**Background**

Parks, nurseries and large sites move crates and tools along paved paths all day, mostly by hand. They need an outdoor autonomous transport cart that is driven by hand, follows a walking person or repeats a taught route. The maker is a small builder of mobile robots, selling about 20 carts a year.

**Goals**

- Carry 100 kg at 6 km/h on the level, and at 4 km/h up 8 degrees; hold and descend the same slope.
- Cross lips of 15 mm when laden.
- Cover 10 km on one charge, including 100 m of climbing.
- Offer a flat load area of at least 700 x 500 mm, no higher than 500 mm.
- See all round over a load stacked 1 m high.
- Turn round between walls 3 m apart without reversing.
- Have its driving controls between 0.8 and 1.2 m above the ground, and show its state to bystanders.
- Stop before it reaches a person standing ahead. The stop must not depend on software.
- Let one person push it when it has no power.
- Pull a light hand trolley on level ground; the trolley's upright pin is 12 mm thick and hooks in 480 mm above the ground.

**Constraints**

- At most 1.35 m long, 0.7 m wide and 2.3 m high. For transport, its tall parts must come off to leave no more than 1.2 m.
- At most 130 kg empty.
- 24 V, to suit the buyers' chargers.
- Works in rain and on wet, dirty paving.
- Middle price range: cost matters, but less than reliability.
- There is no money for injection moulds or press dies, and two fitters build each cart with hand tools.

---

**What each wheel has to carry**

I start from a cart of 100 kg. Adding up the groups gives about 113 kg, so I size for that plus the payload: 213 kg, or 520 N a wheel with the load in the middle. On 8 degrees the slope pulls with 213 × 9.81 × sin 8° = 291 N, and rolling adds about 42 N at 2 %. On a 150 mm wheel radius that is 50 N m, 25 N m for each of two driven wheels.

**Steered wheels, not castors**

Two driven wheels and two castors would be simplest. But a 300 mm castor with 60 mm of trail sweeps a 210 mm radius, so a pair needs 840 mm and the limit is 700. Small castors fit, but they catch on lips. I choose four 300 mm tyres, driven at the rear and steered at the front. A 400 mm tyre with 36 mm of travel, under a 60 mm rail and a 4 mm panel, already makes 500 mm with no gap. With 300 mm tyres the deck lies at 440 mm, and 40 mm stays between a fully lifted tyre and the deck frame. The axles, 610 mm apart, lie almost evenly about the load's middle.

The base is welded steel tube and plate, because the arms' pivots must stay in line under side loads. The deck and gantry are slotted aluminium profile, sawn and joined with brackets, so sensors can be moved without drilling. The 30 x 60 profile weighs 1.8 kg/m against 4.0 for 60 x 30 x 3 steel tube, which saves about 7 kg over the deck's 3.4 m of rails. The deck stands on four posts.

**A gear case that is also the arm**

A 250 W motor gives 1.04 N m. Through a 30:1 worm gear at about 70 % I would get 22 N m, which is too little. Two spur stages, 18:81 and 15:100, also make 30:1 and at 90 % give 28 N m. The aluminium case doubles as the trailing arm, 186 mm from pivot to axle, so no separate arm is needed. Once the drive unit is off the cart, the motor comes off with its pinion without opening the case.

A wheel's side force of 0.7 × 520 = 364 N at 150 mm, plus its weight 36 mm outside the hub's shoulder, bends the 20 mm shaft end with 73 N m. That is 94 MPa at the shoulder and about 110 where the keyway starts, or 163 with all 100 kg over that axle; tempered 42CrMo4 yields at 750. The steady weight's 35, tripled by the notch, stays under its fatigue limit of about 400. The outer bearing, a 6205, carries 520 × 101 / 44.5 = 1.2 kN from the steady weight.

A spring-applied 2.5 N m brake on each motor gives 150 N m at the wheels; the slope asks 44. One locking hand lever frees both through Bowden cables and opens the stop loop.

**Springs and steering**

On a rigid frame a 15 mm lip would lift a wheel and could take drive away, so every wheel has its own arm, spring and damper, with 36 mm of travel. With all 100 kg over one axle, a wheel there carries 277 + 491 = 768 N. Springs of 74 N/mm in front and 6.9 behind would do for most loads in the middle, but would then need 37 and 40 mm. A front spring therefore has 139 N/mm and 4.5 mm of preload, which is 266 N at the wheel. With the load in the middle the wheel rises about 10 mm, at worst 20, which leaves 16. A rear spring has 12 N/mm and 12 mm of preload, and pushes on a 260 mm lever against the wheel's 183. About 90 N of the wheel's load is the wheel's and drive unit's own weight, so the spring carries 430 N, at worst 678: the wheel rises about 9 mm, at worst 20, and leaves 16.

A gear motor rated at 40 N m swings a centre arm and two tie rods. Twisting a standing tyre takes about 0.7 × 520 × 0.028 = 10 N m, so 20 for both. The rods' inner balls lie on the front arms' pivot lines, so with the wheels straight a bump leaves the toe alone. Full lock is 60 degrees inside and 36 outside.

**Seeing, stopping and the tall end**

The lidar's window starts at 1,953 mm, over 500 mm above a 1 m stack. One-piece gantry posts would be simpler, but the screws at their feet also hold the deck's front corners. I therefore step each side up in three equal 620 mm lengths joined by splice plates. Without the upper two the cart is 1,048 mm high, to the joystick's tip, and the lidar's leads part at plugs.

A safety scanner looks ahead under a visor. Below it a sprung bumper with a sensing edge catches what the scanner misses. Scanner, stop button, edge and bumper switches act on two relay channels that cut the brakes' coils, the contactor and the drivers with no software. A signal tower shows the state.

**Energy, boxes and leads**

Ten kilometres at 42 N is 117 Wh at the ground, or about 195 from the battery at 60 %. Electronics add 100 Wh and 100 m of climbing 97: about 390 Wh. Two 18 Ah batteries hold 432 Wh and leave almost nothing as they age. Two 12 V, 35 Ah lead batteries hold 840 Wh. Their 21.6 kg sits low between the axles, and each slides out sideways.

The control box lies under the deck panel, with 17 glands and a foam gasket. Motor, brake and encoder leads have a loop at each rear arm.

**Making twenty a year**

Flat parts are laser-cut and bent. The 80 gear case halves a year are milled; all their bearing seats open toward the split, so that one set-up bores them. Small boxes and caps are printed in nylon powder. The 80 wheel covers are vacuum-formed over one raised tool, which asks for draft in their pockets; I give them 22 degrees. Gears are hobbed and case-hardened. Motors, brakes, dampers, tyres and sensors are bought.

The chassis is welded and coated first. Then come arms and drive units, steering, electrics, deck, gantry and cables, and the wheels last. For service, six screws free the deck panel and four more the control box's lid.

**Check against the brief**

- Payload and slope: met, 28 N m against 25. 4 km/h needs 2,120 rpm, below the rated 2,300. In the wet a load over the front axle misses the climb, as it asks a grip of 333 / 850 = 0.4; it must lie further back. Holding: missed on wet, dirty paving. The brakes give 150 N m against 44, but facing downhill with a load stacked 1 m high the rear tyres need a grip of about 0.4, which such paving may not give. The front wheels must have spring-applied brakes too, freed by the same lever; the slope then asks tan 8° = 0.14. They must be only just strong enough for it, as locked front wheels could tip a tall load forward on dry paving; their torque and their place at the hubs are still to be worked out. Descending: missed on wet, dirty paving too, and otherwise to be tested. Only the rear motors hold the cart back, and facing downhill with such a load that asks a grip of (291 − 42) / 720 = 0.35. In the wet a tall load must go down backward, which puts the weight on the driven wheels and asks about 0.18, but only once a second scanner guards the rear.
- 6 km/h: not shown. It needs 3,180 rpm and the motor reaches about 3,280 at that load, a margin that a battery at 23 V uses up; soft ground will slow the cart. A faster winding must be worked out.
- Lips: met on paper only for a load in the middle on dry paving; to be tested. Climbing asks about 500 N against 800 N peak, but at a wet grip of 0.3 the rear tyres give only 310, so the cart needs a run-up. With the whole load over one axle 16 mm of travel is left for a 15 mm lip, a margin that a 5 % softer spring uses up. With that load over the front axle climbing asks about 740 N, and the rear tyres grip only 0.7 × 554 = 390 N, so the cart can't start against a lip. At 4 km/h it carries 130 J, and lifting the front takes 23. A load that is also 100 mm off to one side leaves only about 8. So marks on the deck must keep the load near its middle, and the buyer must be asked to accept that. The stiff springs ride harder empty.
- Range: met on paper, 390 Wh against about 840 × 0.7 × 0.8 = 470 from aged batteries at 10 A; to be tested.
- Load area: met; 870 x 600 mm, of which 804 mm of length is clear of the joystick for a tall stack. Height 440 mm: met.
- View over the load: met at a distance, 1,953 mm against 1,440; the blind ring near the cart is to be worked out.
- Turning: met; the outermost corner runs on a radius of about 1.3 m, so 2.6 m between walls.
- Driving controls: met, 0.87 to 1.05 m. On the deck's front rail the stop button would be only 405 mm up, a poor reach for a standing person, so it sits on the front of the joystick's shelf, 869 mm up.
- State: met from the front and at an angle, missed from the side and from behind. Straight from the side the gantry posts hide the signal tower's lamps, and from behind a tall stack does; the tower's top is 849 mm up. The tower must hang from the gantry's top bar, ahead of the posts and below the lidar. Still to be worked out are its lead's way down, with a plug where the posts part, and a tower that stays dry upside down.
- Size: met with the wheels straight, 1,183 x 618 x 2,011 mm, and 1,048 mm high taken down. Width is missed at full lock, where the front tyres reach about 725 mm across. Each front wheel and kingpin must move in 15 mm, the steering deck must give room, and full lock must drop to 50 degrees inside and 34 outside, or a laden tyre strikes the deck's front post. That makes about 690, to be measured on real tyres, and still turns between walls 2.7 m apart.
- Mass: 100 to 113 kg, met on paper, to be weighed.
- Stopping: missed, as the relays act without software but the computer sets the scanner's field by speed. I estimate 0.8 m on dry paving. At a grip of 0.3, as in the wet, the rear brakes slow a tall load by only about 1.2 m/s², which takes 1.2 m from 6 km/h, and a delay of 0.3 s adds 0.5 m. So the field must reach 2 m at that speed, to be tested on wet, dirty paving. A safety-rated speed relay on the motor encoders must set the field, not the computer. The bumper's 9 mm stroke cannot cover the stopping distance, and nothing of safety grade watches the rear. So the scanner must sit low enough to see a person lying ahead, the bumper must drop below its view, and a second scanner must guard reversing. The places of all four, and the relay's wiring, are still to be worked out. The bumper must also come at least 70 mm further forward, as the stop button's head stands 18 mm ahead of its edge, and the lidar's lead 58, and would meet a wall or a person first.
- Pushing by hand: the brakes release; the force is to be tested. Unpowered, the 308:1 steering gear hardly lets the front wheels turn, so it needs a release, still to be worked out.
- Trolley: the hole is 14 mm at 482 mm, so it fits; the pull is to be tested.
- 24 V: met. Rain: not shown; several bought parts, such as the steering motor, battery plugs, scanner and lidar, have no stated sealing and need it before the test. Cost: not costed; to be priced before release. Tooling: met, no injection moulds or press dies. Two fitters with hand tools: to be shown on a first cart.

Three more weak spots. The upper gantry joint has one splice plate a side, so the lidar's sway needs testing. Near full lock the outer tie rod comes within 8 degrees of line with the centre arm. If that wheel jams, the motor's 80 N m peak could put 9 kN into the rod and bend the M8 ball screw. So beyond 35 degrees of the centre arm the steering driver's current limit holds the motor to 30 N m. Two standing tyres ask about 22 there, as the inner wheel turns twice as fast as the arm and the outer one hardly turns. With all 100 kg over the front axle they ask about 32, so the last few degrees then come only once the cart rolls. The rod then gets at most 3.3 kN. On a 10 mm lever that still makes over 1,000 MPa in a bare M8 thread, against 640 for class 8.8, so the ball must be held on both sides, then tested with a jammed wheel. Steering has no brake, and with 60 mm from kingpin to tyre middle a kerb kicks back into the motor, so the shock on its gear must be worked out.

For the buyer: the model that follows doesn't have these changes yet. It can't be released until all of them are in: front brakes, scanners, lower bumper, speed relay, signal tower, faster motors, steering release, ball mounts, deck marks, sealing, and the front wheels' new place and smaller lock.

design.py (build123d, millimetres) builds the pieces and their assembly, and ends with product, the parts list, where each made piece names the folder of its shop programs. Its other words: bodies: what moves as one, the first standing still; joins: how the copies of a body hold; joints: a tree, each at 0 in the pose drawn; stops: copies that meet at the end of a range; loops: pins that close a linkage; couples: gears, screws, belts and cables; followers: pushed along until they touch; rolls: how it runs on the floor; springs: their two ends; cables: drawn only; order: each copy with the way it comes from, and how far; show: about six seconds of the product at work; along: threaded on before the wire is fixed; carries: the load of its use; yearly: how many are made in a year; spec: the ratings, loads, sizes and flows of such a product; drives: what moves each axis; tools: tool points with their payload. Part 1 of 5:

FILE: design.py
"""Outdoor autonomous transport cart: a slotted aluminium deck and sensor gantry on a sprung, rear-driven, power-steered base.

x runs from the front of the deck toward the rear, z up from the ground; the cart's left side is -y.
"""

import math
from collections import defaultdict
from contextlib import contextmanager

from build123d import *


# Slotted aluminium profile, series 30, slot 8
CELL = 30
PROFILE_RADIUS = 2
SLOT_OPENING, SLOT_LIP, SLOT_WIDTH, SLOT_SHOULDER, SLOT_DEPTH = 8.2, 2.1, 16.5, 5.2, 9
CORE_BORE = 6.8
CAP = 3
BRACKET_LEG, BRACKET_WIDTH, BRACKET_FOOT, BRACKET_SCREW = 28, 20, 4.5, 20
GUSSET_LEG, GUSSET_WIDTH, GUSSET_SCREW = 50, 28, 34

# Deck
DECK_LENGTH, DECK_WIDTH = 900, 600
DECK_UNDER = 376
DECK_FRAME_TOP = DECK_UNDER + 2 * CELL
RAIL_SLOTS = (DECK_UNDER + CELL / 2, DECK_FRAME_TOP - CELL / 2)
DECK_SIDE = DECK_WIDTH / 2 - CELL / 2
DECK_INSIDE = DECK_WIDTH / 2 - CELL
DECK_REAR = DECK_LENGTH - CELL / 2
PANEL_BAR_X, CROSS_RAIL_X, CROSS_BAR_X = 45, 295, 605
FRONT_CAP, REAR_CAP = 5, 12
PANEL = 4
PANEL_SCREWS = (45, 465, 885)
FRONT_POST_FOOT, REAR_POST_FOOT, REAR_POST_Y = 230, 246, 175
TOW_CELLS, TOW_TOP, TOW_TAB_Z = 4, 556, 482
TOW_BOLT_Y, TOW_TAB_REACH, TOW_TAB_SCREW, RING_BOLT_Z = 45, 44, 22, 488
SOCKET_SCREW = 24

# Gantry and shelf
POST_LENGTH = 620
MIDDLE_POST_FOOT, UPPER_POST_FOOT = 720, 1274
GANTRY_TOP = UPPER_POST_FOOT + POST_LENGTH
SPLICE, SPLICE_THICK = 56, 3
SPLICES = ((-CELL, 777), (-CELL, 915), (-2 * CELL, 1307))
SHELF_UNDER = 870
SHELF_TOP = SHELF_UNDER + CELL
POST_TIE_Z, SLOT_COVERS = 825, (540, 700)
BUTTON_BAR = (-215, -15)
JOYSTICK_BAR = (123, 267)
SHELF_SPLICES = (-115, 165)
JOYSTICK_AT = (-50, 180)
JOYSTICK_PLATE, JOYSTICK_SCREWS = 3, (-20, 25)
JOYSTICK_PLATE_SCREWS = [(-25, 55), (35, 55), (35, -50)]
LIDAR_BAR = (-124, 2)
LIDAR_BAR_Y, LIDAR_X, LIDAR_PLATE = 76, -80, 3
LIDAR_D, LIDAR_HEIGHT, LIDAR_SCREW = 106, 84, 28
LIDAR_PLATE_SCREWS = [(x, y) for x in (-30, 66) for y in (-LIDAR_BAR_Y, LIDAR_BAR_Y)]
TOWER_AT, TOWER_D, TOWER_POLE, TOWER_PLATE = (-26, 159), 46, 17, 5
TOWER_PLATE_SCREWS = [(CELL / 2 - TOWER_AT[0], y) for y in (-26, 8)]
TOWER_TIERS = (253, 273, 291, 329, 364, 401, 408)  # above its plate: neck, base, green, amber, red, cap, top
BOX_SIDE, BOX_WALL, BOX_EAR, BOX_SCREW = 50, 3, 5, 20
STOP_BOX_Y, STOP_BOX_Z, STOP_BOX_WIDTH = -80, 869, 34
BUTTON_BOX_Y, BUTTON_BOX_WIDTH, BUTTON_PITCH = -134, 82, 23
JUNCTION_BOX, JUNCTION_HEIGHT, JUNCTION_LID = 52, 50, 9
JUNCTION_FOOT = DECK_FRAME_TOP - JUNCTION_LID - JUNCTION_HEIGHT
JUNCTION_SCREW = (JUNCTION_BOX / 2 + 10, RAIL_SLOTS[0] - JUNCTION_FOOT)
GLAND_HOLE, BUTTON_GLAND = 16.2, (-6, -8)
BOX_GASKET, BOX_REBATE = 1.5, 1  # foam, squeezed by a third
GROMMET_HOLE, GROMMET_WALL = 8, 1.5

# Wheels: tyre 3.00-6 on a split rim
FRONT_AXLE_X, REAR_AXLE_X, WHEEL_Y = 155, 765, 260
TYRE_D, TYRE_WIDTH, TREAD_PITCHES = 300, 78, 40
AXLE_Z = TYRE_D / 2
RIM_BEAD, RIM_WIDTH, RIM_FLANGE, RIM_SHEET = 152, 56, 174, 2
RIM_CORNER, RIM_HEEL, RIM_PCD = 6, 4, 122
VALVE_AT, VALVE_HOLE_AT, VALVE_HOLE = 60, 64.5, 18  # leaves room for an air chuck of 25
HUB_D, HUB_FLANGE, HUB_FLANGE_THICK, HUB_END, WHEEL_PCD = 50, 98, 12, 14, 82
FRONT_HUB_START, REAR_HUB_START, AXLE_END = -30, -35, 34
COVER_D, COVER_CROWN, COVER_DRAFT = 176, 10, 22
COVER_SHEET, COVER_WALL, COVER_STANDOFF = 1.5, 1.2, 32
FRONT_WHEEL_TURN, REAR_WHEEL_TEETH = 63, 23

# Chassis: welded tube and plate
TUBE_WALL, TUBE_RADIUS, PLATE = 3, 4, 4
FRAME_UNDER, FRAME_DEPTH, FRAME_Y = 298, 40, 55
FRAME_TOP = FRAME_UNDER + FRAME_DEPTH
FRAME_MIDDLE = FRAME_UNDER + FRAME_DEPTH / 2
HANGER_X, HANGER_Y, HANGER_FOOT = 72, 85, 121
CHEEK_WEB_Z = 250
FRAME_FRONT, FRAME_REAR = HANGER_X + CELL / 2, DECK_LENGTH - CELL
CROSS_TUBE_X, CROSS_TUBE_LENGTH, CROSS_TUBE_DEPTH = 570, 400, 60
CROSS_TUBE_UNDER, CROSS_TUBE_MIDDLE = FRAME_UNDER - CROSS_TUBE_DEPTH, FRAME_UNDER - CROSS_TUBE_DEPTH / 2
POST_PLATE_LENGTH, POST_PLATE_HOLES = 108, (12, 44)
LEDGE, LEDGE_THICK = 24, 8
FRONT_BEAM_LENGTH, REAR_BEAM_LENGTH, LUG_RISE, LUG_RADIUS = 280, 400, 18, 11
STEERING_DECK, STEERING_DECK_HOLES = 210, (242, 263, 284)
TYRE_RELIEF = (12, 36)  # depth and height to which the steering deck's corners are cut back from the tyres at full lock
TRAY_FRONT, TRAY_SHEET, TRAY_WIDTH, TRAY_FLOOR = 322, 3, 256, 140
BATTERY = (195, 130, 155)  # size U1
BATTERY_PAD = (240, 60, 6)
TRAY_LENGTH = BATTERY[0] + 1 + 2 * (BATTERY_PAD[2] + TRAY_SHEET)
BATTERY_X = TRAY_FRONT + TRAY_LENGTH / 2
BATTERY_SIDE = BATTERY[1] + 0.5
TERMINAL_X, TERMINAL_Y, STRAP_X = 75, 45, BATTERY_X - 51
TERMINAL, BOOT_WALL, BOOT_STRETCH = (18, 12), 2.5, 0.6
BATTERY_PLUG, BATTERY_PLUG_Y, BATTERY_PLUG_SCREW, BATTERY_POLES = (80, 37, 16), 236, 20, 20
RETAINER_HEIGHT, RETAINER_REACH = 56, 65
RETAINER_SCREWS = [(y, z) for y in (150, 176) for z in (-14, 14)]
VISOR_WIDTH, VISOR_SHEET, VISOR_SCREW_Y, VISOR_SCREW_Z = 200, 3, 40, 327
VISOR_LINE = ((-27, 255), (32, 311))
SCANNER_X, SCANNER_TOP, SCANNER_WIDTH, SCANNER_SCREW = 31, 279, 60, (36, 257)

# Suspension: all four arms turn on the same pin and bushes
WHEEL_TRAVEL, BUMP_STOP = 36, 12  # the empty cart stands on fully drawn-out dampers
PIVOT_LENGTH, PIVOT_PIN, PIVOT_BORE, PIVOT_HOLE = 90, 16, 18, 10.3
PIVOT_SHIM, BUSH_ROOM = (10.5, 25, 0.5), 2.2  # bore, outside, thickness; two bush flanges and 0.2 of end play
PIN_LENGTH = PIVOT_LENGTH + BUSH_ROOM
PIVOT_GAP = PIN_LENGTH + 2 * PIVOT_SHIM[2]
FRONT_PIVOT_X, FRONT_PIVOT_Y, FRONT_PIVOT_Z, FRONT_PIVOT_D = 113, 20, 170, 25
FRONT_DAMPER_X, FRONT_DAMPER_Y = 112, 122
REAR_DAMPER_X = 812
ARM_PLATE, KNUCKLE_PLATE, ARM_GUSSET = 10, 8, (90, 40)
EYE_D, EYE_WIDTH, EYE_GAP = 20, 15.5, 16.2
EYE_BUSH, EYE_SLEEVE = (12, 14, 15), (8.2, 11.95, 16)  # bore, outside, length; the screw clamps the sleeve, and the eye turns on it
DAMPER_D, DAMPER_SEAT_D, DAMPER_CAP = 22, 38, dict(front=26, rear=18)
DAMPER_START, DAMPER_SEAT = dict(front=13, rear=26), dict(front=20, rear=75)
SPIGOT_D = dict(front=DAMPER_D, rear=26.5)  # centres the spring on both its seats
STRUT_SWING = 7  # degrees that a rear strut is swung about its upper eye to fit it
SPRING_D = 36
FRONT_SPRING = dict(wire=6.5, coils=5, preload=4.5)
REAR_SPRING = dict(wire=4.25, coils=8.5, preload=12)

# Steering
KINGPIN_Y, KINGPIN_BOLT, KINGPIN_BOSS, YOKE_GAP, YOKE_WEB = 200, 10, 28, 64, 18
KNUCKLE_ARM, KNUCKLE_SPLAY = 60, 10  # at full lock the tie rod is still 31 degrees from dead centre
KNUCKLE_STOP = 63  # the inner wheel's stop lies 3 degrees past full lock
BALL_WIDTH, BALL_SPACER, ROD_END_REACH = 12, 4, 27
STEERING_X, PITMAN_LENGTH, PITMAN_THICK = 280, 64, 10
PITMAN_SPREAD, PITMAN_UNDER = FRONT_PIVOT_Y, FRONT_PIVOT_Z + BALL_WIDTH / 2 + BALL_SPACER  # the inner balls lie on the arms' pivot lines, so a bump leaves the toe as it is
STEERING_RANGE, STEERING_SHAFT, STEERING_PCD = 48, 15, 50
STEERING_HUB_D, STEERING_HUB_LENGTH = 28, 22
STEERING_READER = (30, 8)

# Rear drive unit: its gear case is the trailing arm. u runs from the axle to the pivot, w outward from the case's split
CASE_Y, ARM_LENGTH, ARM_RISE = 180, 186, 10.5
FAST_MODULE, FAST_TEETH = 1, (18, 81)
SLOW_MODULE, SLOW_TEETH, SLOW_SHIFT = 1.25, (15, 100), 0.25
BACKLASH = 0.06
LAYSHAFT_U = SLOW_MODULE * sum(SLOW_TEETH) / 2
MOTOR_U = LAYSHAFT_U + FAST_MODULE * sum(FAST_TEETH) / 2
TAIL_U = -110
CASE_RADII, CASE_WALL, CASE_BOSS, CASE_CHAMFER = (72, 45, 20), 6, 8, 1.5
INNER_FACE, INNER_FLOOR, INNER_BEARING = -32, -20, -28
OUTER_FACE, OUTER_FLOOR, SEAL_BOSS, SEAL_BOSS_D = 28, 16, 42, 64
NOSE_STEP_U, NOSE_FACE, TAIL_STEP_U, TAIL_FACE = 154, 15, -82, 18
BAY_DEPTH, CASE_SCREW_SEAT, CASE_SCREW_HEAD, DOWEL, DOWEL_U = 7, 21, 10.5, 5, -74
MOTOR_PILOT, MOTOR_SEAL, SEAL_SLEEVE, OUTPUT_SEAL, EYE_HOLE = 32, 22, 32, 45, 8.2
SEAL_FACE = SEAL_BOSS - 2.5
FAST_GEAR_W, SLOW_GEAR_W = (-17, -7), (-5, 13)
PINION_W, PINION_HUB, PINION_BORE, PINION_PIN, PINION_PIN_W = (-18, -6), (14, 7), 8, 3, 3.5
LAYSHAFT_SEAT, OUTPUT_SEAT, HUB_BORE = 14, 25, 20
PRESS, BEARING_FIT, END_FLOAT = 0.02, 0.01, 0.2  # the bearings are tight on their shafts, and slide in the case
FAST_KEY, SLOW_KEY, HUB_KEY = (5, 5, 10, 3), (8, 7, 18, 4), (6, 6, 40, 3.5)  # DIN 6885: width, height, length, depth in the shaft
FAST_KEY_W, SLOW_KEY_W, HUB_KEY_W = -13.5, 2.5, 69
GEAR_HOLES, GEAR_HOLE_D, GEAR_HOLE_PCD = 6, 25, 76
REAR_PIVOT_D, REAR_PIVOT_SPIGOT = 36, 26
MOTOR_D, MOTOR_LENGTH, MOTOR_FLANGE, MOTOR_SPIGOT = 88, 92, 6, 9
MOTOR_PCD, MOTOR_EARS, MOTOR_THREAD = 106, (24, 150, 210, 336), 14
BRAKE_D, BRAKE_LENGTH, BRAKE_PCD, BRAKE_CAP_LENGTH = 76, 32, 66, 52
ENCODER_SCREW, BRAKE_CAP_SCREW = 16, 27
CAP_WALL, CAP_SKIRT, CAP_NOSE, CAP_GLAND_Z, CAP_CORD = 2, 9, 60, 37, 3
BRAKE_LEVER_AT, BRAKE_LEVER, BRAKE_LEVER_SWING, BOWDEN_Z = (27, -12), 29, 20, 41
RELEASE_Y, RELEASE_SCREWS, RELEASE_SWING, RELEASE_ARM = 120, ((-32, 0), (-32, CELL)), 40, 15  # the hand lever on the rear rail that frees both brakes

# Bumper
BUMPER_AT, BUMPER_TILT, BUMPER_LENGTH = (-85, 160), 19, 424
BUMPER_ARM_Z, BUMPER_TRAVEL = 143, 9
BUMPER_PLATE, BUMPER_PLATE_SHEET, BUMPER_PLATE_SCREW = (-13, 39), 2, 200
EDGE_DEPTH, EDGE_HEIGHT, EDGE_BEND, EDGE_SWEEP, EDGE_DROOP = 23, 27, 110, 39, 28
EDGE_WALL, EDGE_STOP = 2.5, 7.8
CARRIER_KNEE, GUIDE_Y, GUIDE_LENGTH, GUIDE_WIDTH, GUIDE_HEIGHT, GUIDE_GRIP, GUIDE_EAR_Y = 17, 50, 86, 140, 30, 12, 76
GUIDE_Z = BUMPER_ARM_Z - (CELL + GUIDE_HEIGHT) / 2
SLEEVE_D, GUIDE_BORE, GUIDE_MOUTH, GUIDE_SLOT, GUIDE_FLARE = 16, 16.4, 3, 3, 15
BUMPER_SPRING = dict(wire=1.6, outer=21, coils=3.5, length=25, preload=8.5)
FLAG_SHEET, SWITCH_Y = 3, 17

# Electrics under the deck
CONTROL_BOX, CONTROL_BOX_X, CONTROL_SHEET = (190, 280, 79.5), 425, 1.5
CONTROL_BOX_SCREW, GLAND_XS, GLAND_Z = 75, (-64, -32, 0, 32, 64), 52
REAR_GLANDS = dict(left=-108, drive=-72, controller=-36, release=0, scanner=36, computer=72, right=108)
LID_RIM, LID_PLAY, LID_SCREWS = 14, 1, [(x, y) for x in (-78, 78) for y in (-122, 122)]
LID_GASKET, LID_GAP, LID_GASKET_WIDTH = 3, 2, 10  # foam, squeezed by a third
MODULE_X, MODULE_Y, MODULE_SCREW, FUSE_BLOCK_X = 46, 96, 32, -75
BOARD, BOARD_X, BOARD_THICK, BOARD_STANDOFF = (130, 96), 12, 1.6, 10
BOARD_HOLES = [(x, y) for x in (-60, 0, 60) for y in (-43, 43)]
BOARD_PLUGS = dict(supply=(-57, -14), contactor=(-46.5, -40), stop=(-30.5, -40), bumper=(-14, -40), computer=(24, -40), charger=(47, -40), controller=(52, -22), brakes=(55, -6),
                   release=(58, 10), scanner=(56, 27), buttons=(20, 40), tower=(-16, 40), driver=(-44, 40))
CONTROLLER_X, COMPUTER_X, UNIT_SCREW = 592, 726, 54

# Cables
LIDAR_PLUG, POWER_PLUG, SPLITTER, BUMPER_PLUG, PLUG_BOOT = 56, 58, (1311, 1341), (48, 22, 16), 18
LIDAR_CABLE, DATA_LEAD, POWER_LEAD, MARKER = 7, 4.5, 3.5, 28
UPPER_CLIPS, LANE_Y, LANE_Z = (1353, 1868), 201, DECK_UNDER - 12

# Standard parts
PITCH = {2: 0.4, 3: 0.5, 4: 0.7, 5: 0.8, 6: 1, 8: 1.25, 10: 1.5, 12: 1.75}
CLEARANCE = {3: 3.4, 4: 4.5, 5: 5.5, 6: 6.6, 8: 9, 10: 11}
CAP_HEAD = {3: (5.5, 2.5), 4: (7, 3), 5: (8.5, 4), 6: (10, 5), 8: (13, 6), 10: (16, 8)}  # diameter, key
BUTTON_HEAD = {5: (9.5, 2.75, 3), 6: (10.5, 3.3, 4), 8: (14, 4.4, 5)}  # diameter, height, key
HEXAGON = {6: (10, 5.2, 7), 8: (13, 6.8, 9.2), 10: (16, 8.4, 11.4), 12: (18, 10.8, 14.4)}  # spanner, nut, nut with insert
WASHER = {6: (6.4, 12, 1.6), 10: (10.5, 20, 2)}
SEALING_WASHER = {3: (3.2, 7, 0.5), 4: (4.3, 9, 0.8)}
LARGE_WASHER, HUB_WASHER = (6.6, 22, 2), (13, 28, 4)
CLINCH_HOLE, RIVET_NUT_HOLE, RIVET_NUT_HEAD = 5.4, 7, 10  # self-clinching nut M4; countersunk blind rivet nut M5
BEARINGS = {6001: (12, 28, 8), 6203: (17, 40, 12), 6204: (20, 47, 14), 6205: (25, 52, 15)}

UP, DOWN, FRONT, REAR, LEFT, RIGHT = (Vector(v) for v in ((0, 0, 1), (0, 0, -1), (-1, 0, 0), (1, 0, 0), (0, -1, 0), (0, 1, 0)))
ORIGIN = (0, 0, 0)
SIDES = {"left": -1, "right": 1}
UPRIGHT = (Align.CENTER, Align.CENTER, Align.MIN)


def at(origin, z=UP, x=None):
    """A place with its own z axis and, if it matters, x axis."""
    z = Vector(z)
    return Plane(origin, x_dir=x or (REAR - z * z.X if abs(z.X) < 0.9 else RIGHT), z_dir=z).location


def polar(radius, angle):
    return radius * math.cos(math.radians(angle)), radius * math.sin(math.radians(angle))


def swung(point, centre, axis, angle):
    return (Vector(point) - centre).rotate(Axis((0, 0, 0), axis), angle) + centre


# Places that follow from the sizes
REAR_PIVOT_X, REAR_PIVOT_Z = REAR_AXLE_X - polar(ARM_LENGTH, ARM_RISE)[0], AXLE_Z + polar(ARM_LENGTH, ARM_RISE)[1]
REAR_PIVOT_Y = CASE_Y + NOSE_FACE - PIVOT_LENGTH / 2
UPPER_EYE_Z = FRAME_TOP - LUG_RISE
YOKE_TOP = AXLE_Z + YOKE_GAP / 2 + KNUCKLE_PLATE
KNUCKLE_BALL = polar(KNUCKLE_ARM, KNUCKLE_SPLAY)
BUMPER_FRAME = at((BUMPER_AT[0], 0, BUMPER_AT[1])) * Rot(0, -BUMPER_TILT, 0)
CARRIER_X = (BUMPER_FRAME * Pos(CELL / 2 + PLATE / 2, 0, -CARRIER_KNEE)).position.X
GUIDE_FRONT = CARRIER_X + PLATE / 2 + BUMPER_SPRING["length"]
BUMPER_ARM_LENGTH = round(HANGER_X - 1.5 * CELL - GUIDE_FRONT)


def suspension(end, side=1):
    """Pivot, pivot axis (positive lifts the wheel), the damper's lower and upper eye, and the arm's swing."""
    if end == "front":
        pivot, axis, lever = Vector(FRONT_PIVOT_X, side * FRONT_PIVOT_Y, FRONT_PIVOT_Z), REAR * side, WHEEL_Y - FRONT_PIVOT_Y
        lower = Vector(FRONT_DAMPER_X, side * FRONT_DAMPER_Y, FRONT_PIVOT_Z + ARM_PLATE / 2 + LUG_RISE)
        upper = Vector(FRONT_DAMPER_X, side * FRONT_DAMPER_Y, UPPER_EYE_Z)
    else:
        pivot, axis, lever = Vector(REAR_PIVOT_X, side * REAR_PIVOT_Y, REAR_PIVOT_Z), LEFT, REAR_AXLE_X - REAR_PIVOT_X
        lower = Vector(REAR_AXLE_X - polar(TAIL_U, ARM_RISE)[0], side * CASE_Y, AXLE_Z + polar(TAIL_U, ARM_RISE)[1])
        upper = Vector(REAR_DAMPER_X, side * CASE_Y, UPPER_EYE_Z)
    return pivot, axis, lower, upper, round(math.degrees(WHEEL_TRAVEL / lever), 1)


def damper_stroke(end):
    """The damper's length as the empty cart stands, and its stroke."""
    pivot, axis, lower, upper, swing = suspension(end)
    length = (upper - lower).length
    return length, length - (upper - swung(lower, pivot, axis, swing)).length


def spring_length(end):
    return round(damper_stroke(end)[0] - DAMPER_CAP[end] - DAMPER_SEAT[end], 2)


def tie_rod_ends(side=1):
    inner = Vector(STEERING_X - PITMAN_LENGTH, side * PITMAN_SPREAD, PITMAN_UNDER - BALL_SPACER - BALL_WIDTH / 2)
    return inner, Vector(FRONT_AXLE_X + KNUCKLE_BALL[0], side * (KINGPIN_Y + KNUCKLE_BALL[1]), AXLE_Z + YOKE_GAP / 2 - BALL_SPACER - BALL_WIDTH / 2)


def wheel_lock(angle):
    """How far the right wheel turns when the steering arm turns by that angle."""
    inner, outer = tie_rod_ends()
    kingpin = Vector(FRONT_AXLE_X, KINGPIN_Y, outer.Z)
    reach = swung(inner, (STEERING_X, 0, 0), UP, angle) - kingpin
    span = math.hypot(reach.X, reach.Y)
    corner = math.acos((KNUCKLE_ARM**2 + reach.length**2 - (outer - inner).length ** 2) / (2 * KNUCKLE_ARM * span))
    return math.degrees(math.atan2(reach.Y, reach.X) + corner) - KNUCKLE_SPLAY


def tie_rod_turn(angle):
    """How far the right tie rod turns on the steering arm."""
    inner, outer = tie_rod_ends()
    rod = swung(outer, (FRONT_AXLE_X, KINGPIN_Y, 0), UP, wheel_lock(angle)) - swung(inner, (STEERING_X, 0, 0), UP, angle)
    return math.degrees(math.atan2(rod.Y, rod.X) - math.atan2(outer.Y - inner.Y, outer.X - inner.X)) - angle


TIE_ROD_LENGTH = round((tie_rod_ends()[1] - tie_rod_ends()[0]).length - 2 * ROD_END_REACH)


# ---------------------------------------------------------------- features shared by many pieces


def block(x, y, z, mode=Mode.ADD):
    """A box between the ends of three ranges."""
    with Locations((sum(x) / 2, sum(y) / 2, sum(z) / 2)):
        Box(abs(x[1] - x[0]), abs(y[1] - y[0]), abs(z[1] - z[0]), mode=mode)


def both(size):
    return -size / 2, size / 2


def pegs(d, length, way, *feet, mode=Mode.ADD):
    with Locations(*[at(foot, way) for foot in feet]):
        Cylinder(d / 2, length, align=UPRIGHT, mode=mode)


def holes(d, depth, way, *mouths):
    pegs(d, depth, way, *mouths, mode=Mode.SUBTRACT)


def tapped(d, depth, way, *mouths):
    """A blind thread, with its core hole drilled on past it."""
    holes(d, depth, way, *mouths)
    holes(round(d - PITCH[d], 1), depth + 3 * PITCH[d], way, *mouths)


def countersinks(d, head, way, *mouths):
    with Locations(*[at(mouth, way) for mouth in mouths]):
        Cone(head / 2, d / 2, (head - d) / 2, align=UPRIGHT, mode=Mode.SUBTRACT)


def rivet_nut_seats(wall, way, *mouths):
    holes(RIVET_NUT_HOLE, wall, way, *mouths)
    countersinks(RIVET_NUT_HOLE, RIVET_NUT_HEAD, way, *mouths)


def hexagon(across, z, height, mode=Mode.ADD):
    with BuildSketch(Plane.XY.offset(z)) as outline:
        RegularPolygon(across / 2, 6, major_radius=False)
    extrude(outline.sketch, height, mode=mode)


def ring_points(d, angles, z=0):
    return [(*polar(d / 2, angle), z) for angle in angles]


def half_section(*corners):
    """Half of a round piece from corners (diameter, z), or (diameter, z, chamfer)."""
    points = [Vector(corner[0] / 2, corner[1]) for corner in corners]
    outline = []
    for k, corner in enumerate(corners):
        neighbours = (points[k - 1], points[(k + 1) % len(points)])
        outline += [points[k] + (n - points[k]).normalized() * corner[2] for n in neighbours] if len(corner) > 2 else [points[k]]
    if sum(a.cross(b).Z for a, b in zip(outline, outline[1:] + outline[:1])) < 0:
        outline.reverse()
    with BuildSketch(Plane.XZ) as section:
        Polygon(*outline, align=None)
    return section.sketch


def tube_section(bore, outside, start, end):
    return half_section((bore, start), (outside, start), (outside, end), (bore, end))


def hull(*circles):
    """The taut outline round circles (x, y, radius), which are given anticlockwise."""
    pairs = list(zip(circles, circles[1:] + circles[:1]))
    normals = [math.degrees(math.atan2(b[1] - a[1], b[0] - a[0]) - math.acos((a[2] - b[2]) / math.dist(a[:2], b[:2]))) for a, b in pairs]
    with BuildSketch() as outline:
        with BuildLine():
            for (a, b), before, after in zip(pairs, normals[-1:] + normals, normals):
                if a[2]:
                    CenterArc(a[:2], a[2], before, (after - before) % 360)
                Line(Vector(a[:2]) + polar(a[2], after), Vector(b[:2]) + polar(b[2], after))
        make_face()
    return outline.sketch


def rounded_outline(*corners):
    """A polygon, anticlockwise, from corners (x, y) or (x, y, radius)."""
    with BuildSketch() as outline:
        Polygon(*[corner[:2] for corner in corners], align=None)
        for corner in corners:
            if len(corner) > 2:
                fillet(outline.vertices().sort_by_distance((*corner[:2], 0))[0], corner[2])
    return outline.sketch


def folded(thickness, *points):
    """The section of a strip that is bent at its inner points, along the middle of its thickness; the inside radius is one thickness."""
    points = [Vector(point) for point in points]
    ways = [(b - a).normalized() for a, b in zip(points, points[1:])]
    sides = {1: [], -1: []}
    for point, before, after in zip(points, ways[:1] + ways, ways + ways[-1:]):
        mitre = UP.cross(before + after) * (thickness / 2 / (1 + before.dot(after)))
        turn = before.cross(after).Z
        for side, corners in sides.items():
            corner = tuple(point + mitre * side)[:2]
            corners.append((*corner, thickness * (1 if turn * side > 0 else 2)) if abs(turn) > 1e-6 else corner)
    return rounded_outline(*sides[-1], *reversed(sides[1]))


def gear_outline(module, teeth, shift=0.0):
    """Involute teeth of 20 degrees, one of them on the x axis."""
    pressure = math.radians(20)
    pitch = module * teeth / 2
    base, root, tip = pitch * math.cos(pressure), pitch + module * (shift - 1.25), pitch + module * (shift + 1)

    def half_tooth(radius):
        roll = math.acos(min(base / radius, 1))
        thick = (module * (math.pi / 2 + 2 * shift * math.tan(pressure)) - BACKLASH) / (2 * pitch)
        return math.degrees(thick + math.tan(pressure) - pressure - math.tan(roll) + roll)

    radii = [max(base, root) + (tip - max(base, root)) * (k / 4) ** 1.5 for k in range(5)]
    edges = []
    for k in range(teeth):
        middle = 360 * k / teeth
        for way in (-1, 1):
            flank = [Vector(polar(r, middle + way * half_tooth(r))) for r in radii]
            edges.append(Edge.make_spline(flank))
            if root < base:
                edges.append(Edge.make_line(polar(root, middle + way * half_tooth(base)), flank[0]))
        edges.append(Edge.make_circle(tip, start_angle=middle - half_tooth(tip), end_angle=middle + half_tooth(tip)))
        edges.append(Edge.make_circle(root, start_angle=middle + half_tooth(root), end_angle=middle + 360 / teeth - half_tooth(root)))
    return Face(Wire(edges))


def shaft_keyway(d, key, middle):
    width, _, length, depth = key
    with BuildSketch(Plane.YZ.offset(d / 2 - depth)) as seat:
        with Locations((0, middle)):
            SlotOverall(length, width, rotation=90)
    extrude(seat.sketch, depth + 1, mode=Mode.SUBTRACT)


def keyway_top(d, key):
    return d / 2 + key[1] - key[3] + 0.3


def hub_keyway(d, key, ends):
    block((0, keyway_top(d, key)), both(key[0]), ends, Mode.SUBTRACT)


# ---------------------------------------------------------------- slotted profiles


def cell_centres(cells):
    return [(k - (cells - 1) / 2) * CELL for k in range(cells)]


def profile_section(cells):
    floor = SLOT_WIDTH / 2 - (SLOT_DEPTH - SLOT_SHOULDER)
    slot = [(floor, -SLOT_DEPTH), (SLOT_WIDTH / 2, -SLOT_SHOULDER), (SLOT_WIDTH / 2, -SLOT_LIP), (SLOT_OPENING / 2, -SLOT_LIP), (SLOT_OPENING / 2, 1)]
    void = [(4.5, -12.8), (4.5, -8.8), (9, -4.3), (9, 4.3), (4.5, 8.8), (4.5, 12.8)]
    mouths = [Location((x, way * CELL / 2), 90 - 90 * way) for x in cell_centres(cells) for way in (-1, 1)]
    mouths += [Location((way * cells * CELL / 2, 0), -90 * way) for way in (-1, 1)]
    with BuildSketch() as section:
        RectangleRounded(cells * CELL, CELL, PROFILE_RADIUS)
        with Locations(*mouths):
            Polygon(*slot, *[(-x, y) for x, y in reversed(slot)], align=None, mode=Mode.SUBTRACT)
        with Locations(*[(x, 0) for x in cell_centres(cells)]):
            Circle(CORE_BORE / 2, mode=Mode.SUBTRACT)
        for x in cell_centres(cells - 1):
            with Locations((x, 0)):
                Polygon(*void, *[(-u, v) for u, v in reversed(void)], align=None, mode=Mode.SUBTRACT)
    return section.sketch


def profile(length, cells=1):
    """A sawn length along z, its wide side along x."""
    with BuildPart() as bar:
        extrude(profile_section(cells), length)
    return bar.part


SIDE_RAIL_THREAD = 18
FRONT_RAIL_HOLES = [(x, CELL / 2, DECK_WIDTH / 2 - FRONT_CAP + side * DECK_SIDE) for x in cell_centres(2) for side in (-1, 1)]
KEY_HOLE, KEY_HOLES = 6, [(0, CELL / 2, z - DECK_UNDER) for z in RAIL_SLOTS]
TOW_HOLES = [(x, CELL / 2, z - DECK_UNDER) for x in (-TOW_BOLT_Y, TOW_BOLT_Y) for z in RAIL_SLOTS]


def make_side_rail():
    with BuildPart() as rail:
        extrude(profile_section(2), DECK_LENGTH - CELL)
        holes(8, SIDE_RAIL_THREAD, UP, *[(x, 0, 0) for x in cell_centres(2)])  # M8 for the corner screws
    return rail.part


def make_front_rail():
    with BuildPart() as rail:
        extrude(profile_section(2), DECK_WIDTH - 2 * FRONT_CAP)
        holes(CLEARANCE[8], CELL, LEFT, *FRONT_RAIL_HOLES)
    return rail.part


def make_cross_rail():
    return profile(2 * DECK_INSIDE, 2)


def make_cross_bar():
    return profile(2 * DECK_INSIDE)


def make_lower_post():
    with BuildPart() as post:
        extrude(profile_section(1), POST_LENGTH)
        holes(KEY_HOLE, CELL, LEFT, *KEY_HOLES)  # the key reaches the corner screws, whose heads lie in the slot
    return post.part


def make_gantry_post():
    return profile(POST_LENGTH)


POST_TIE_HOLE = (0, CELL / 2, POST_TIE_Z - DECK_UNDER)


def make_shelf_post():
    with BuildPart() as post:
        extrude(profile_section(1), SHELF_UNDER - DECK_UNDER)
        holes(CLEARANCE[6], CELL, LEFT, POST_TIE_HOLE)  # the outer two are bolted to the gantry's posts
    return post.part


def make_button_bar():
    return profile(BUTTON_BAR[1] - BUTTON_BAR[0])


def make_joystick_bar():
    return profile(JOYSTICK_BAR[1] - JOYSTICK_BAR[0], 2)


def make_lidar_bar():
    return profile(LIDAR_BAR[1] - LIDAR_BAR[0])


def make_front_deck_post():
    return profile(DECK_UNDER - FRONT_POST_FOOT)


def make_rear_deck_post():
    return profile(DECK_UNDER - REAR_POST_FOOT)


def make_hanger():
    return profile(FRAME_UNDER - HANGER_FOOT)


def make_hanger_bar():
    return profile(2 * (HANGER_Y + CELL / 2 - CAP))


def make_bumper_arm():
    return profile(BUMPER_ARM_LENGTH)


def make_bumper_bar():
    return profile(BUMPER_LENGTH)


def tow_profile(length):
    with BuildPart() as post:
        extrude(profile_section(TOW_CELLS), length)
        holes(CLEARANCE[6], CELL, LEFT, *TOW_HOLES)
    return post.part


def make_towing_block():
    return tow_profile(TOW_TOP - DECK_UNDER)


def make_towing_spacer():
    return tow_profile(2 * CELL)


def make_end_cap(cells):
    with BuildPart() as cap:
        with BuildSketch():
            RectangleRounded(cells * CELL, CELL, PROFILE_RADIUS)
        extrude(amount=CAP)
        pegs(CORE_BORE + 0.08, 6, DOWN, *[(x, 0, 0) for x in cell_centres(cells)])
        holes(4, CAP, DOWN, *[(x, 0, CAP) for x in cell_centres(cells)])
    return cap.part


def corner_cap(thickness, radius):
    with BuildPart() as cap:
        with BuildSketch():
            RectangleRounded(2 * CELL, CELL, PROFILE_RADIUS + 2)
        extrude(amount=thickness)
        fillet(cap.edges().group_by(Axis.Z)[-1], radius)
        pegs(CORE_BORE - 0.3, 4.5, DOWN, *[(x, 0, 0) for x in cell_centres(2)])  # glued into the rail's bores
        chamfer(cap.edges().group_by(Axis.Z)[0], 0.6)
    return cap.part


def make_front_corner_cap():
    return corner_cap(FRONT_CAP, 2)


def make_rear_corner_cap():
    return corner_cap(REAR_CAP, 3.5)


def angle_bracket(leg, width, screw):
    """A die-cast corner bracket with two cheeks: one leg along x, one along y."""
    cheek = 2.5
    with BuildPart() as bracket:
        extrude(rounded_outline((0, 0), (leg, 0), (leg, BRACKET_FOOT), (BRACKET_FOOT, leg), (0, leg)), width / 2, both=True)
        block((BRACKET_FOOT, leg), (BRACKET_FOOT, leg), both(width - 2 * cheek), Mode.SUBTRACT)
        with BuildSketch(Plane.XZ):
            with Locations((screw - 2.5, 0)):
                SlotCenterToCenter(5, CLEARANCE[6])
        with BuildSketch(Plane.YZ):
            with Locations((screw - 2.5, 0)):
                SlotCenterToCenter(5, CLEARANCE[6])
        extrude(amount=BRACKET_FOOT, both=True, mode=Mode.SUBTRACT)
    return bracket.part


def make_corner_bracket():
    return angle_bracket(BRACKET_LEG, BRACKET_WIDTH, BRACKET_SCREW)


def make_gusset_bracket():
    return angle_bracket(GUSSET_LEG, GUSSET_WIDTH, GUSSET_SCREW)


def make_hammer_nut(d):
    """For slot 8, drawn turned and tight: the slot runs along x, the lips bear on z = 0. The leaf spring under it is left out"""
    length, width, thick, bevel, neck = 16, 7.8, 4.2, 1.8, 1.6
    with BuildPart() as nut:
        end = [(length / 2 - bevel, -thick), (length / 2, bevel - thick), (length / 2, 0)]
        extrude(Plane.YZ * rounded_outline(*end, *[(-y, z) for y, z in reversed(end)]), width / 2, both=True)
        for across, height, mode in ((length, -thick, Mode.INTERSECT), (width, neck, Mode.ADD)):
            x, y = width / 2, across / 2
            extrude(rounded_outline((x, -y), (x, y, 0.45 * width), (-x, y), (-x, -y, 0.45 * width)), height, mode=mode)
        holes(d, thick + neck, DOWN, (0, 0, neck))
    return nut.part


# ---------------------------------------------------------------- plates and boxes on the deck and the gantry

PANEL_X = (DECK_LENGTH + CELL) / 2
PANEL_HOLES = [(x - PANEL_X, side * DECK_SIDE, PANEL) for x in PANEL_SCREWS for side in (-1, 1)]
SUNK_HEAD = 2.24  # ISO 10642: the head, in thread diameters


def make_deck_panel():
    with BuildPart() as panel:
        with BuildSketch():
            RectangleRounded(DECK_LENGTH - CELL, DECK_WIDTH, 4)
        extrude(amount=PANEL)
        holes(CLEARANCE[5], PANEL, DOWN, *PANEL_HOLES)
        countersinks(CLEARANCE[5], 5 * SUNK_HEAD, DOWN, *PANEL_HOLES)
    return panel.part


def make_splice_plate():
    with BuildPart() as plate:
        with BuildSketch():
            RectangleRounded(SPLICE, SPLICE, 2)
            with GridLocations(CELL, CELL, 2, 2):
                Circle(CLEARANCE[6] / 2, mode=Mode.SUBTRACT)
        extrude(amount=SPLICE_THICK)
    return plate.part


def make_lidar_plate():
    nose, shoulder, tail, half_nose, half_width, notch = -99, -64, 80, 26, 91, 7
    flank = [(nose + 16, -notch, 6.5), (nose, -notch, 3), (nose, -half_nose, 8), (shoulder, -half_width, 22), (tail, -half_width, 6)]
    with BuildPart() as plate:
        with BuildSketch():
            add(rounded_outline(*flank, *[(x, -y, r) for x, y, r in reversed(flank)]))
            with Locations(*LIDAR_PLATE_SCREWS):
                Circle(CLEARANCE[6] / 2, mode=Mode.SUBTRACT)
            with GridLocations(2 * LIDAR_SCREW, 2 * LIDAR_SCREW, 2, 2):
                Circle(CLEARANCE[4] / 2, mode=Mode.SUBTRACT)
            with Locations((-68, 0)), GridLocations(0, 13, 1, 2):
                SlotOverall(12, 4, mode=Mode.SUBTRACT)  # for cable ties
            with Locations(*[Location((-70, side * 42), angle) for side in (-1, 1) for angle in (180, 90 * side)]), Locations((3, 0)):
                SlotCenterToCenter(6, 4, mode=Mode.SUBTRACT)
            with Locations((-40, 0)), GridLocations(0, 16, 1, 2):
                Circle(3, mode=Mode.SUBTRACT)
        extrude(amount=LIDAR_PLATE)
    return plate.part


def make_tower_plate():
    rear, front = CELL - 2 - TOWER_AT[0], 2 - TOWER_AT[0]
    with BuildPart() as plate:
        with BuildSketch():
            add(hull((0, 0, 20), (front + 3, -38, 3), (rear - 3, -38, 3), (rear - 3, 17, 3)))
            Circle(TOWER_POLE / 2 + 0.25, mode=Mode.SUBTRACT)
            with Locations(*TOWER_PLATE_SCREWS):
                Circle(CLEARANCE[6] / 2, mode=Mode.SUBTRACT)
        extrude(amount=TOWER_PLATE)
    return plate.part


JOYSTICK_HOLES = [(x, 0, 0) for x in JOYSTICK_SCREWS]


def make_joystick_plate():
    front, rear, near, far, tab, tab_width = -38, 48, -57, 84, 48, 24
    with BuildPart() as plate:
        extrude(Plane.YZ.offset(front) * folded(JOYSTICK_PLATE, (near, JOYSTICK_PLATE / 2), (far, JOYSTICK_PLATE / 2), (far, tab)), rear - front)
        block((front + tab_width, rear), (far - 10, far + 5), (0, tab), Mode.SUBTRACT)
        holes(CLEARANCE[6], JOYSTICK_PLATE, UP, *JOYSTICK_PLATE_SCREWS)
        holes(CLEARANCE[4], JOYSTICK_PLATE, UP, *JOYSTICK_HOLES)
        countersinks(CLEARANCE[4], 4 * SUNK_HEAD, UP, *JOYSTICK_HOLES)
    return plate.part


def make_towing_tab():
    with BuildPart() as tab:
        extrude(Plane.XZ * folded(PLATE, (PLATE / 2, -TOW_TAB_SCREW - 12), (PLATE / 2, 0), (TOW_TAB_REACH, 0)), TOW_CELLS * CELL / 2, both=True)
        fillet(tab.edges().filter_by(Axis.Z).group_by(Axis.X)[-1], 14)
        holes(14, PLATE, UP, (TOW_TAB_REACH - 20, 0, -PLATE / 2))  # takes a trolley's pin
        holes(CLEARANCE[6], PLATE, REAR, *[(0, y, -TOW_TAB_SCREW) for y in cell_centres(TOW_CELLS)])
    return tab.part


LID_HOLES = [(x, y) for x in (-BOX_SCREW, BOX_SCREW) for y in (-BOX_SCREW, BOX_SCREW)]
STOP_BOX_EARS = [(y, SHELF_UNDER + CELL / 2 - STOP_BOX_Z) for y in (-STOP_BOX_WIDTH / 2 - 15, STOP_BOX_WIDTH / 2 + 12)]
BUTTON_BOX_EARS = [(-CELL / 2, -BUTTON_BOX_WIDTH / 2 - 15), (CELL / 2, BUTTON_BOX_WIDTH / 2 + 12)]


def box_opening():
    with BuildSketch() as opening:
        Rectangle(BOX_SIDE - 2 * BOX_WALL, BOX_SIDE - 2 * BOX_WALL)
        with Locations(*LID_HOLES):
            Circle(3.6, mode=Mode.SUBTRACT)
    return opening.sketch


def small_box(width):
    """A square box along y, open toward -y, with a screw boss in each corner; the lid stops on a lip round the gasket."""
    rim = Plane.XZ.offset(width / 2)
    with BuildPart() as box:
        with BuildSketch(Plane.XZ):
            RectangleRounded(BOX_SIDE, BOX_SIDE, 4)
        extrude(amount=width / 2, both=True)
        extrude(rim * box_opening(), width - BOX_WALL, RIGHT, mode=Mode.SUBTRACT)
        with BuildSketch(rim):
            RectangleRounded(BOX_SIDE - 2, BOX_SIDE - 2, 3)
        extrude(amount=-BOX_REBATE, mode=Mode.SUBTRACT)
        holes(2.3, 12, RIGHT, *[(x, -width / 2, z) for x, z in LID_HOLES])
    return box.part


def make_box_gasket():
    with BuildPart() as gasket:
        with BuildSketch():
            RectangleRounded(BOX_SIDE - 2.2, BOX_SIDE - 2.2, 2.9)
            add(box_opening(), mode=Mode.SUBTRACT)
            with Locations(*LID_HOLES):
                Circle(1.5, mode=Mode.SUBTRACT)
        extrude(amount=BOX_GASKET)
    return gasket.part


def make_stop_box():
    back = BOX_SIDE / 2
    with BuildPart() as box:
        add(small_box(STOP_BOX_WIDTH))
        with BuildSketch(Plane.YZ.offset(back)):
            with Locations((-1.5, 1)):
                RectangleRounded(STOP_BOX_WIDTH + 45, BOX_SIDE + 2, 4)
        extrude(amount=BOX_EAR)
        holes(CLEARANCE[6], BOX_EAR, REAR, *[(back, y, z) for y, z in STOP_BOX_EARS])
        holes(GLAND_HOLE, BOX_WALL, REAR, (-back, 0, 0))  # 16 mm stop button
    return box.part


def make_button_box():
    floor = -BOX_SIDE / 2
    with BuildPart() as box:
        add(small_box(BUTTON_BOX_WIDTH))
        with BuildSketch(Plane.XY.offset(floor)):
            with Locations((0, -1.5)):
                RectangleRounded(BOX_SIDE, BUTTON_BOX_WIDTH + 45, 4)
        extrude(amount=-BOX_EAR)
        holes(CLEARANCE[6], BOX_EAR, DOWN, *[(x, y, floor) for x, y in BUTTON_BOX_EARS])
        holes(16, BOX_WALL, DOWN, *[(0, k * BUTTON_PITCH, -floor) for k in (-1, 0, 1)])
        holes(GLAND_HOLE, BOX_WALL, LEFT, (BUTTON_GLAND[0], BUTTON_BOX_WIDTH / 2, BUTTON_GLAND[1]))
    return box.part


def box_lid(hole):
    with BuildPart() as lid:
        with BuildSketch():
            RectangleRounded(BOX_SIDE, BOX_SIDE, 4)
        extrude(amount=BOX_WALL)
        chamfer(lid.edges().group_by(Axis.Z)[-1], 0.8)
        holes(3.2, BOX_WALL, UP, *LID_HOLES)
        if hole:
            holes(hole, BOX_WALL, UP, (0, 0, 0))
    return lid.part


def make_stop_box_lid():
    return box_lid(GLAND_HOLE)


def make_button_box_lid():
    return box_lid(None)


def make_junction_box():
    """Covers the tower's nut and its lead, which passes through unbroken; its back lies on the front rail."""
    inside = JUNCTION_BOX - 2 * BOX_WALL
    with BuildPart() as box:
        with BuildSketch():
            RectangleRounded(JUNCTION_BOX, JUNCTION_BOX, 3)
        extrude(amount=JUNCTION_HEIGHT)
        block(both(inside), both(inside), (BOX_WALL, JUNCTION_HEIGHT), Mode.SUBTRACT)
        with BuildSketch(Plane.XY.offset(JUNCTION_HEIGHT - 9)):
            Rectangle(JUNCTION_BOX + 2, JUNCTION_BOX + 2)
            RectangleRounded(JUNCTION_BOX - 1.4, JUNCTION_BOX - 1.4, 2.3, mode=Mode.SUBTRACT)
        extrude(amount=1, mode=Mode.SUBTRACT)
        with BuildSketch(Plane.XY.offset(BOX_WALL)):  # a foot behind the far wall takes the screw
            with Locations((JUNCTION_BOX / 2 - BOX_EAR / 2, JUNCTION_BOX / 2 + 8)):
                Rectangle(BOX_EAR, 22)
        extrude(amount=JUNCTION_HEIGHT - BOX_WALL)
        holes(CLEARANCE[6], BOX_EAR, FRONT, (JUNCTION_BOX / 2, *JUNCTION_SCREW))
        holes(GROMMET_HOLE, BOX_WALL, UP, ORIGIN)
        holes(16, BOX_WALL, UP, (0, 0, GROMMET_WALL))
    return box.part


def make_junction_lid():
    inside = JUNCTION_BOX - 2 * BOX_WALL
    with BuildPart() as lid:
        with BuildSketch():
            RectangleRounded(JUNCTION_BOX, JUNCTION_BOX, 3)
        extrude(amount=JUNCTION_LID)
        chamfer(lid.edges().group_by(Axis.Z)[0], 0.7)
        block(both(inside - 0.4), both(inside - 0.4), (-4, 0))  # its spigot lies in the box, under the tower's plate
        block(both(inside - 5), both(inside - 5), (-4, JUNCTION_LID - 2), Mode.SUBTRACT)
        holes(30, 2, DOWN, (0, 0, JUNCTION_LID))  # clears the pole's nut
    return lid.part


# ---------------------------------------------------------------- bumper


def make_bumper_plate():
    with BuildPart() as plate:
        with BuildSketch():
            with Locations((sum(BUMPER_PLATE) / 2, 0)):
                RectangleRounded(BUMPER_PLATE[1] - BUMPER_PLATE[0], BUMPER_LENGTH, 5)
            with GridLocations(0, 2 * BUMPER_PLATE_SCREW, 1, 2):
                Circle(CLEARANCE[6] / 2, mode=Mode.SUBTRACT)
        extrude(amount=BUMPER_PLATE_SHEET)
    return plate.part


def edge_bend(side):
    """The axis that one end of the cushion curves about."""
    inward = Vector(polar(1, EDGE_DROOP)[0], 0, -polar(1, EDGE_DROOP)[1])
    return Axis(inward * EDGE_BEND + (-EDGE_DEPTH / 2, side * BUMPER_LENGTH / 2, 0), RIGHT.cross(inward) * side)


EDGE_FOOT = BUMPER_LENGTH - 2 * (EDGE_STOP + 3)


def edge_section(grow=0):
    half, nose = EDGE_HEIGHT / 2 + grow, EDGE_HEIGHT / 2 - 3 + grow
    return Plane.XZ * rounded_outline((grow, -half, 2), (grow, half, 2), (-EDGE_DEPTH - grow, half - 2, nose), (-EDGE_DEPTH - grow, 2 - half, nose))


def edge_boss(side, rise):
    """A point on the axis of the boss that stands on an end cap."""
    return Vertex(-EDGE_DEPTH / 2, side * (BUMPER_LENGTH / 2 - 4), EDGE_HEIGHT / 2 + rise).rotate(edge_bend(side), EDGE_SWEEP).center()

def make_bumper_edge():
    """A hollow sensing edge with end caps, whose ends sweep back and down; its barbed foot is pushed into the bar's front slot. The contact chain inside is left out"""
    with BuildPart() as edge:
        for grow, mode in ((0, Mode.ADD), (-EDGE_WALL, Mode.SUBTRACT)):
            extrude(edge_section(grow), BUMPER_LENGTH / 2, both=True, mode=mode)
            for side in (-1, 1):
                revolve(Pos(0, side * BUMPER_LENGTH / 2) * edge_section(grow), edge_bend(side), EDGE_SWEEP, mode=mode)
        for side in (-1, 1):
            extrude((Pos(0, side * BUMPER_LENGTH / 2) * edge_section(1)).rotate(edge_bend(side), EDGE_SWEEP), 3, both=True)
            pegs(9, 7, edge_boss(side, 5) - edge_boss(side, -2), edge_boss(side, -2))
        barb = [(0, -SLOT_OPENING / 2), (SLOT_LIP, -SLOT_OPENING / 2), (SLOT_LIP, -SLOT_OPENING / 2 - 0.8), (SLOT_SHOULDER + 1, -3)]
        extrude(Plane.XZ * rounded_outline(*barb, *[(x, -z) for x, z in reversed(barb)]), EDGE_FOOT / 2, both=True)
    return edge.part


def make_bumper_carrier():
    """Upright below its knee, which is the origin; above, it lies on the tilted bar."""
    knee = (BUMPER_FRAME * Pos(CELL / 2 + PLATE / 2, 0, -CARRIER_KNEE)).position.Z
    lean = Vector(*polar(1, 90 + BUMPER_TILT))
    with BuildPart() as carrier:
        extrude(Plane.XZ * folded(PLATE, (0, GUIDE_Z - knee - 12), (0, 0), lean * (CARRIER_KNEE + 12)), GUIDE_WIDTH / 2, both=True)
        holes(SLEEVE_BORE, PLATE, REAR, *[(-PLATE / 2, y, GUIDE_Z - knee) for y in (-GUIDE_Y, GUIDE_Y)])
        with Locations(*[at((lean.X * CARRIER_KNEE, y, lean.Y * CARRIER_KNEE), (lean.Y, 0, -lean.X)) for y in (-GUIDE_Y, GUIDE_Y)]):
            Cylinder(CLEARANCE[6] / 2, 2 * PLATE, mode=Mode.SUBTRACT)
    return carrier.part


GUIDE_SCREWS = [(12, 0), (50, 0)]
GUIDE_EARS = [(HANGER_X - CELL - GUIDE_FRONT, y) for y in both(2 * GUIDE_EAR_Y)]
SWITCH_HOLES, SWITCH_PRESSED, SWITCH_STROKE = (-4.75, 4.75), 9, (-1, 2)  # at rest the plunger has 1 mm left; it switches 1 mm further out
SLEEVE_BORE, SLEEVE_LENGTH = 8.5, BUMPER_SPRING["length"] + GUIDE_LENGTH


def make_bumper_guide():
    """Guides the bumper's two sleeves, stops it in the middle and at both sides, and carries the switches. One mouth is a slot, and behind the mouths
    the channels widen sideways, so that a hit on one end rocks the bar without wedging it."""
    half, seat, stop = GUIDE_HEIGHT / 2, GUIDE_HEIGHT / 2 - GUIDE_GRIP, (BUMPER_TRAVEL - BUMPER_SPRING["length"], 0)
    between = 2 * GUIDE_Y - GUIDE_BORE - GUIDE_FLARE - 8
    with BuildPart() as guide:
        block((0, GUIDE_LENGTH), both(GUIDE_WIDTH), (-half, half))
        block((5, GUIDE_LENGTH), both(between), (-half, seat), Mode.SUBTRACT)
        block(stop, both(CELL), (seat, half))
        for side in (-1, 1):
            block(stop, (side * (GUIDE_WIDTH / 2 - 7), side * GUIDE_WIDTH / 2), (-half, half))
            block((GUIDE_LENGTH - 20, GUIDE_LENGTH), (side * GUIDE_WIDTH / 2, side * (GUIDE_EAR_Y + 6)), (seat, half))
        with BuildSketch(Plane.YZ.offset(GUIDE_LENGTH)):
            with GridLocations(2 * GUIDE_Y, 0, 2, 1):
                SlotCenterToCenter(GUIDE_FLARE, GUIDE_BORE)
        extrude(amount=GUIDE_MOUTH - GUIDE_LENGTH, mode=Mode.SUBTRACT)
        with BuildSketch(Plane.YZ):
            with Locations((-GUIDE_Y, 0)):
                Circle(GUIDE_BORE / 2)
            with Locations((GUIDE_Y, 0)):
                SlotCenterToCenter(GUIDE_SLOT, GUIDE_BORE)
        extrude(amount=GUIDE_MOUTH, mode=Mode.SUBTRACT)
        holes(CLEARANCE[6], GUIDE_HEIGHT, UP, *[(x, y, -half) for x, y in GUIDE_SCREWS + GUIDE_EARS])
        holes(1.7, 9, UP, *[(GUIDE_LENGTH - SWITCH_PRESSED, side * SWITCH_Y + y, seat) for side in (-1, 1) for y in SWITCH_HOLES])
    return guide.part


def make_bumper_sleeve():
    with BuildPart() as sleeve:
        revolve(half_section((SLEEVE_BORE, 0), (SLEEVE_D, 0, 0.5), (SLEEVE_D, SLEEVE_LENGTH, 0.5), (SLEEVE_BORE, SLEEVE_LENGTH)), Axis.Z)
    return sleeve.part


def make_bumper_flag():
    """Bolted to the sleeves, it holds both switches closed until the bumper is touched."""
    with BuildPart() as flag:
        with BuildSketch():
            RectangleRounded(2 * GUIDE_Y + 20, GUIDE_HEIGHT - 4, 3)
            with GridLocations(2 * GUIDE_Y, 0, 2, 1):
                Circle(SLEEVE_BORE / 2, mode=Mode.SUBTRACT)
        extrude(amount=FLAG_SHEET)
    return flag.part


def coil(outer, wire, length):
    with BuildPart() as spring:
        revolve(tube_section(outer - 2 * wire, outer, 0, length), Axis.Z)
    return spring.part


def make_bumper_spring():
    return coil(BUMPER_SPRING["outer"], BUMPER_SPRING["wire"], BUMPER_SPRING["length"])


def make_visor():
    """Shades the low scanner; a narrower tongue leads back to the chassis."""
    low, high = VISOR_LINE
    back = HANGER_X - CELL / 2 - VISOR_SHEET / 2
    line = [(x - back, z - high[1]) for x, z in (low, high, (back, high[1]), (back, FRAME_TOP))]
    slope = math.degrees(math.atan2(high[1] - low[1], high[0] - low[0]))
    with BuildPart() as visor:
        extrude(Plane.XZ * folded(VISOR_SHEET, *line), VISOR_WIDTH / 2, both=True)
        with Locations(*[Pos(line[1][0], side * VISOR_WIDTH / 2, 0) * Rot(0, -slope, 0) * Pos(47, 0, 0) for side in (-1, 1)]):
            Box(100, 2 * (VISOR_WIDTH / 2 - VISOR_SCREW_Y - 12), 100, mode=Mode.SUBTRACT)
        holes(CLEARANCE[5], VISOR_SHEET, REAR, *[(-VISOR_SHEET / 2, y, VISOR_SCREW_Z - high[1]) for y in (-VISOR_SCREW_Y, VISOR_SCREW_Y)])
    return visor.part


CHEEK_FRONT = FRONT_PIVOT_X - PIVOT_GAP / 2 - PLATE


def make_scanner_bracket():
    """The origin lies on the scanner's top."""
    back = CHEEK_FRONT - SCANNER_X
    with BuildPart() as bracket:
        extrude(Plane.XZ * folded(TRAY_SHEET, (-24, TRAY_SHEET / 2), (back - TRAY_SHEET / 2, TRAY_SHEET / 2), (back - TRAY_SHEET / 2, -32)), SCANNER_SCREW[0] + 10, both=True)
        holes(CLEARANCE[4], TRAY_SHEET, UP, (0, -18, 0), (0, 18, 0))
        holes(CLEARANCE[5], TRAY_SHEET, FRONT, *[(back, side * SCANNER_SCREW[0], SCANNER_SCREW[1] - SCANNER_TOP) for side in (-1, 1)])
    return bracket.part


# ---------------------------------------------------------------- chassis


def box_tube(width, height, length):
    """Along z from 0, its width along x."""
    with BuildPart() as tube:
        with BuildSketch():
            RectangleRounded(width, height, TUBE_RADIUS)
            RectangleRounded(width - 2 * TUBE_WALL, height - 2 * TUBE_WALL, TUBE_RADIUS - TUBE_WALL, mode=Mode.SUBTRACT)
        extrude(amount=length)
    return tube.part


RAIL_SCREWS = [x + way * pitch for x, pitch in ((CONTROL_BOX_X, CONTROL_BOX_SCREW), (CONTROLLER_X, UNIT_SCREW), (COMPUTER_X, UNIT_SCREW)) for way in (-1, 1)]
CHASSIS_RAIL_HOLES = [(0, FRAME_DEPTH / 2, x - FRAME_FRONT) for x in RAIL_SCREWS]
FRONT_TUBE_LENGTH = 2 * HANGER_Y + CELL
FRONT_TUBE_HOLES = [(CELL / 2, VISOR_SCREW_Z - FRAME_MIDDLE, FRONT_TUBE_LENGTH / 2 + y) for y in (-VISOR_SCREW_Y, VISOR_SCREW_Y)]
REAR_TUBE_LENGTH = 2 * (REAR_POST_Y - CELL / 2 - PLATE)
CROSS_TUBE_HOLES = [(CELL / 2, z, CROSS_TUBE_LENGTH / 2 + side * y) for side in (-1, 1) for y, z in RETAINER_SCREWS]


def make_chassis_rail():
    with BuildPart() as rail:
        add(box_tube(CELL, FRAME_DEPTH, FRAME_REAR - FRAME_FRONT))
        rivet_nut_seats(TUBE_WALL, LEFT, *CHASSIS_RAIL_HOLES)
    return rail.part


def make_front_tube():
    with BuildPart() as tube:
        add(box_tube(CELL, FRAME_DEPTH, FRONT_TUBE_LENGTH))
        rivet_nut_seats(TUBE_WALL, FRONT, *FRONT_TUBE_HOLES)
    return tube.part


def make_rear_tube():
    return box_tube(CELL, FRAME_DEPTH, REAR_TUBE_LENGTH)
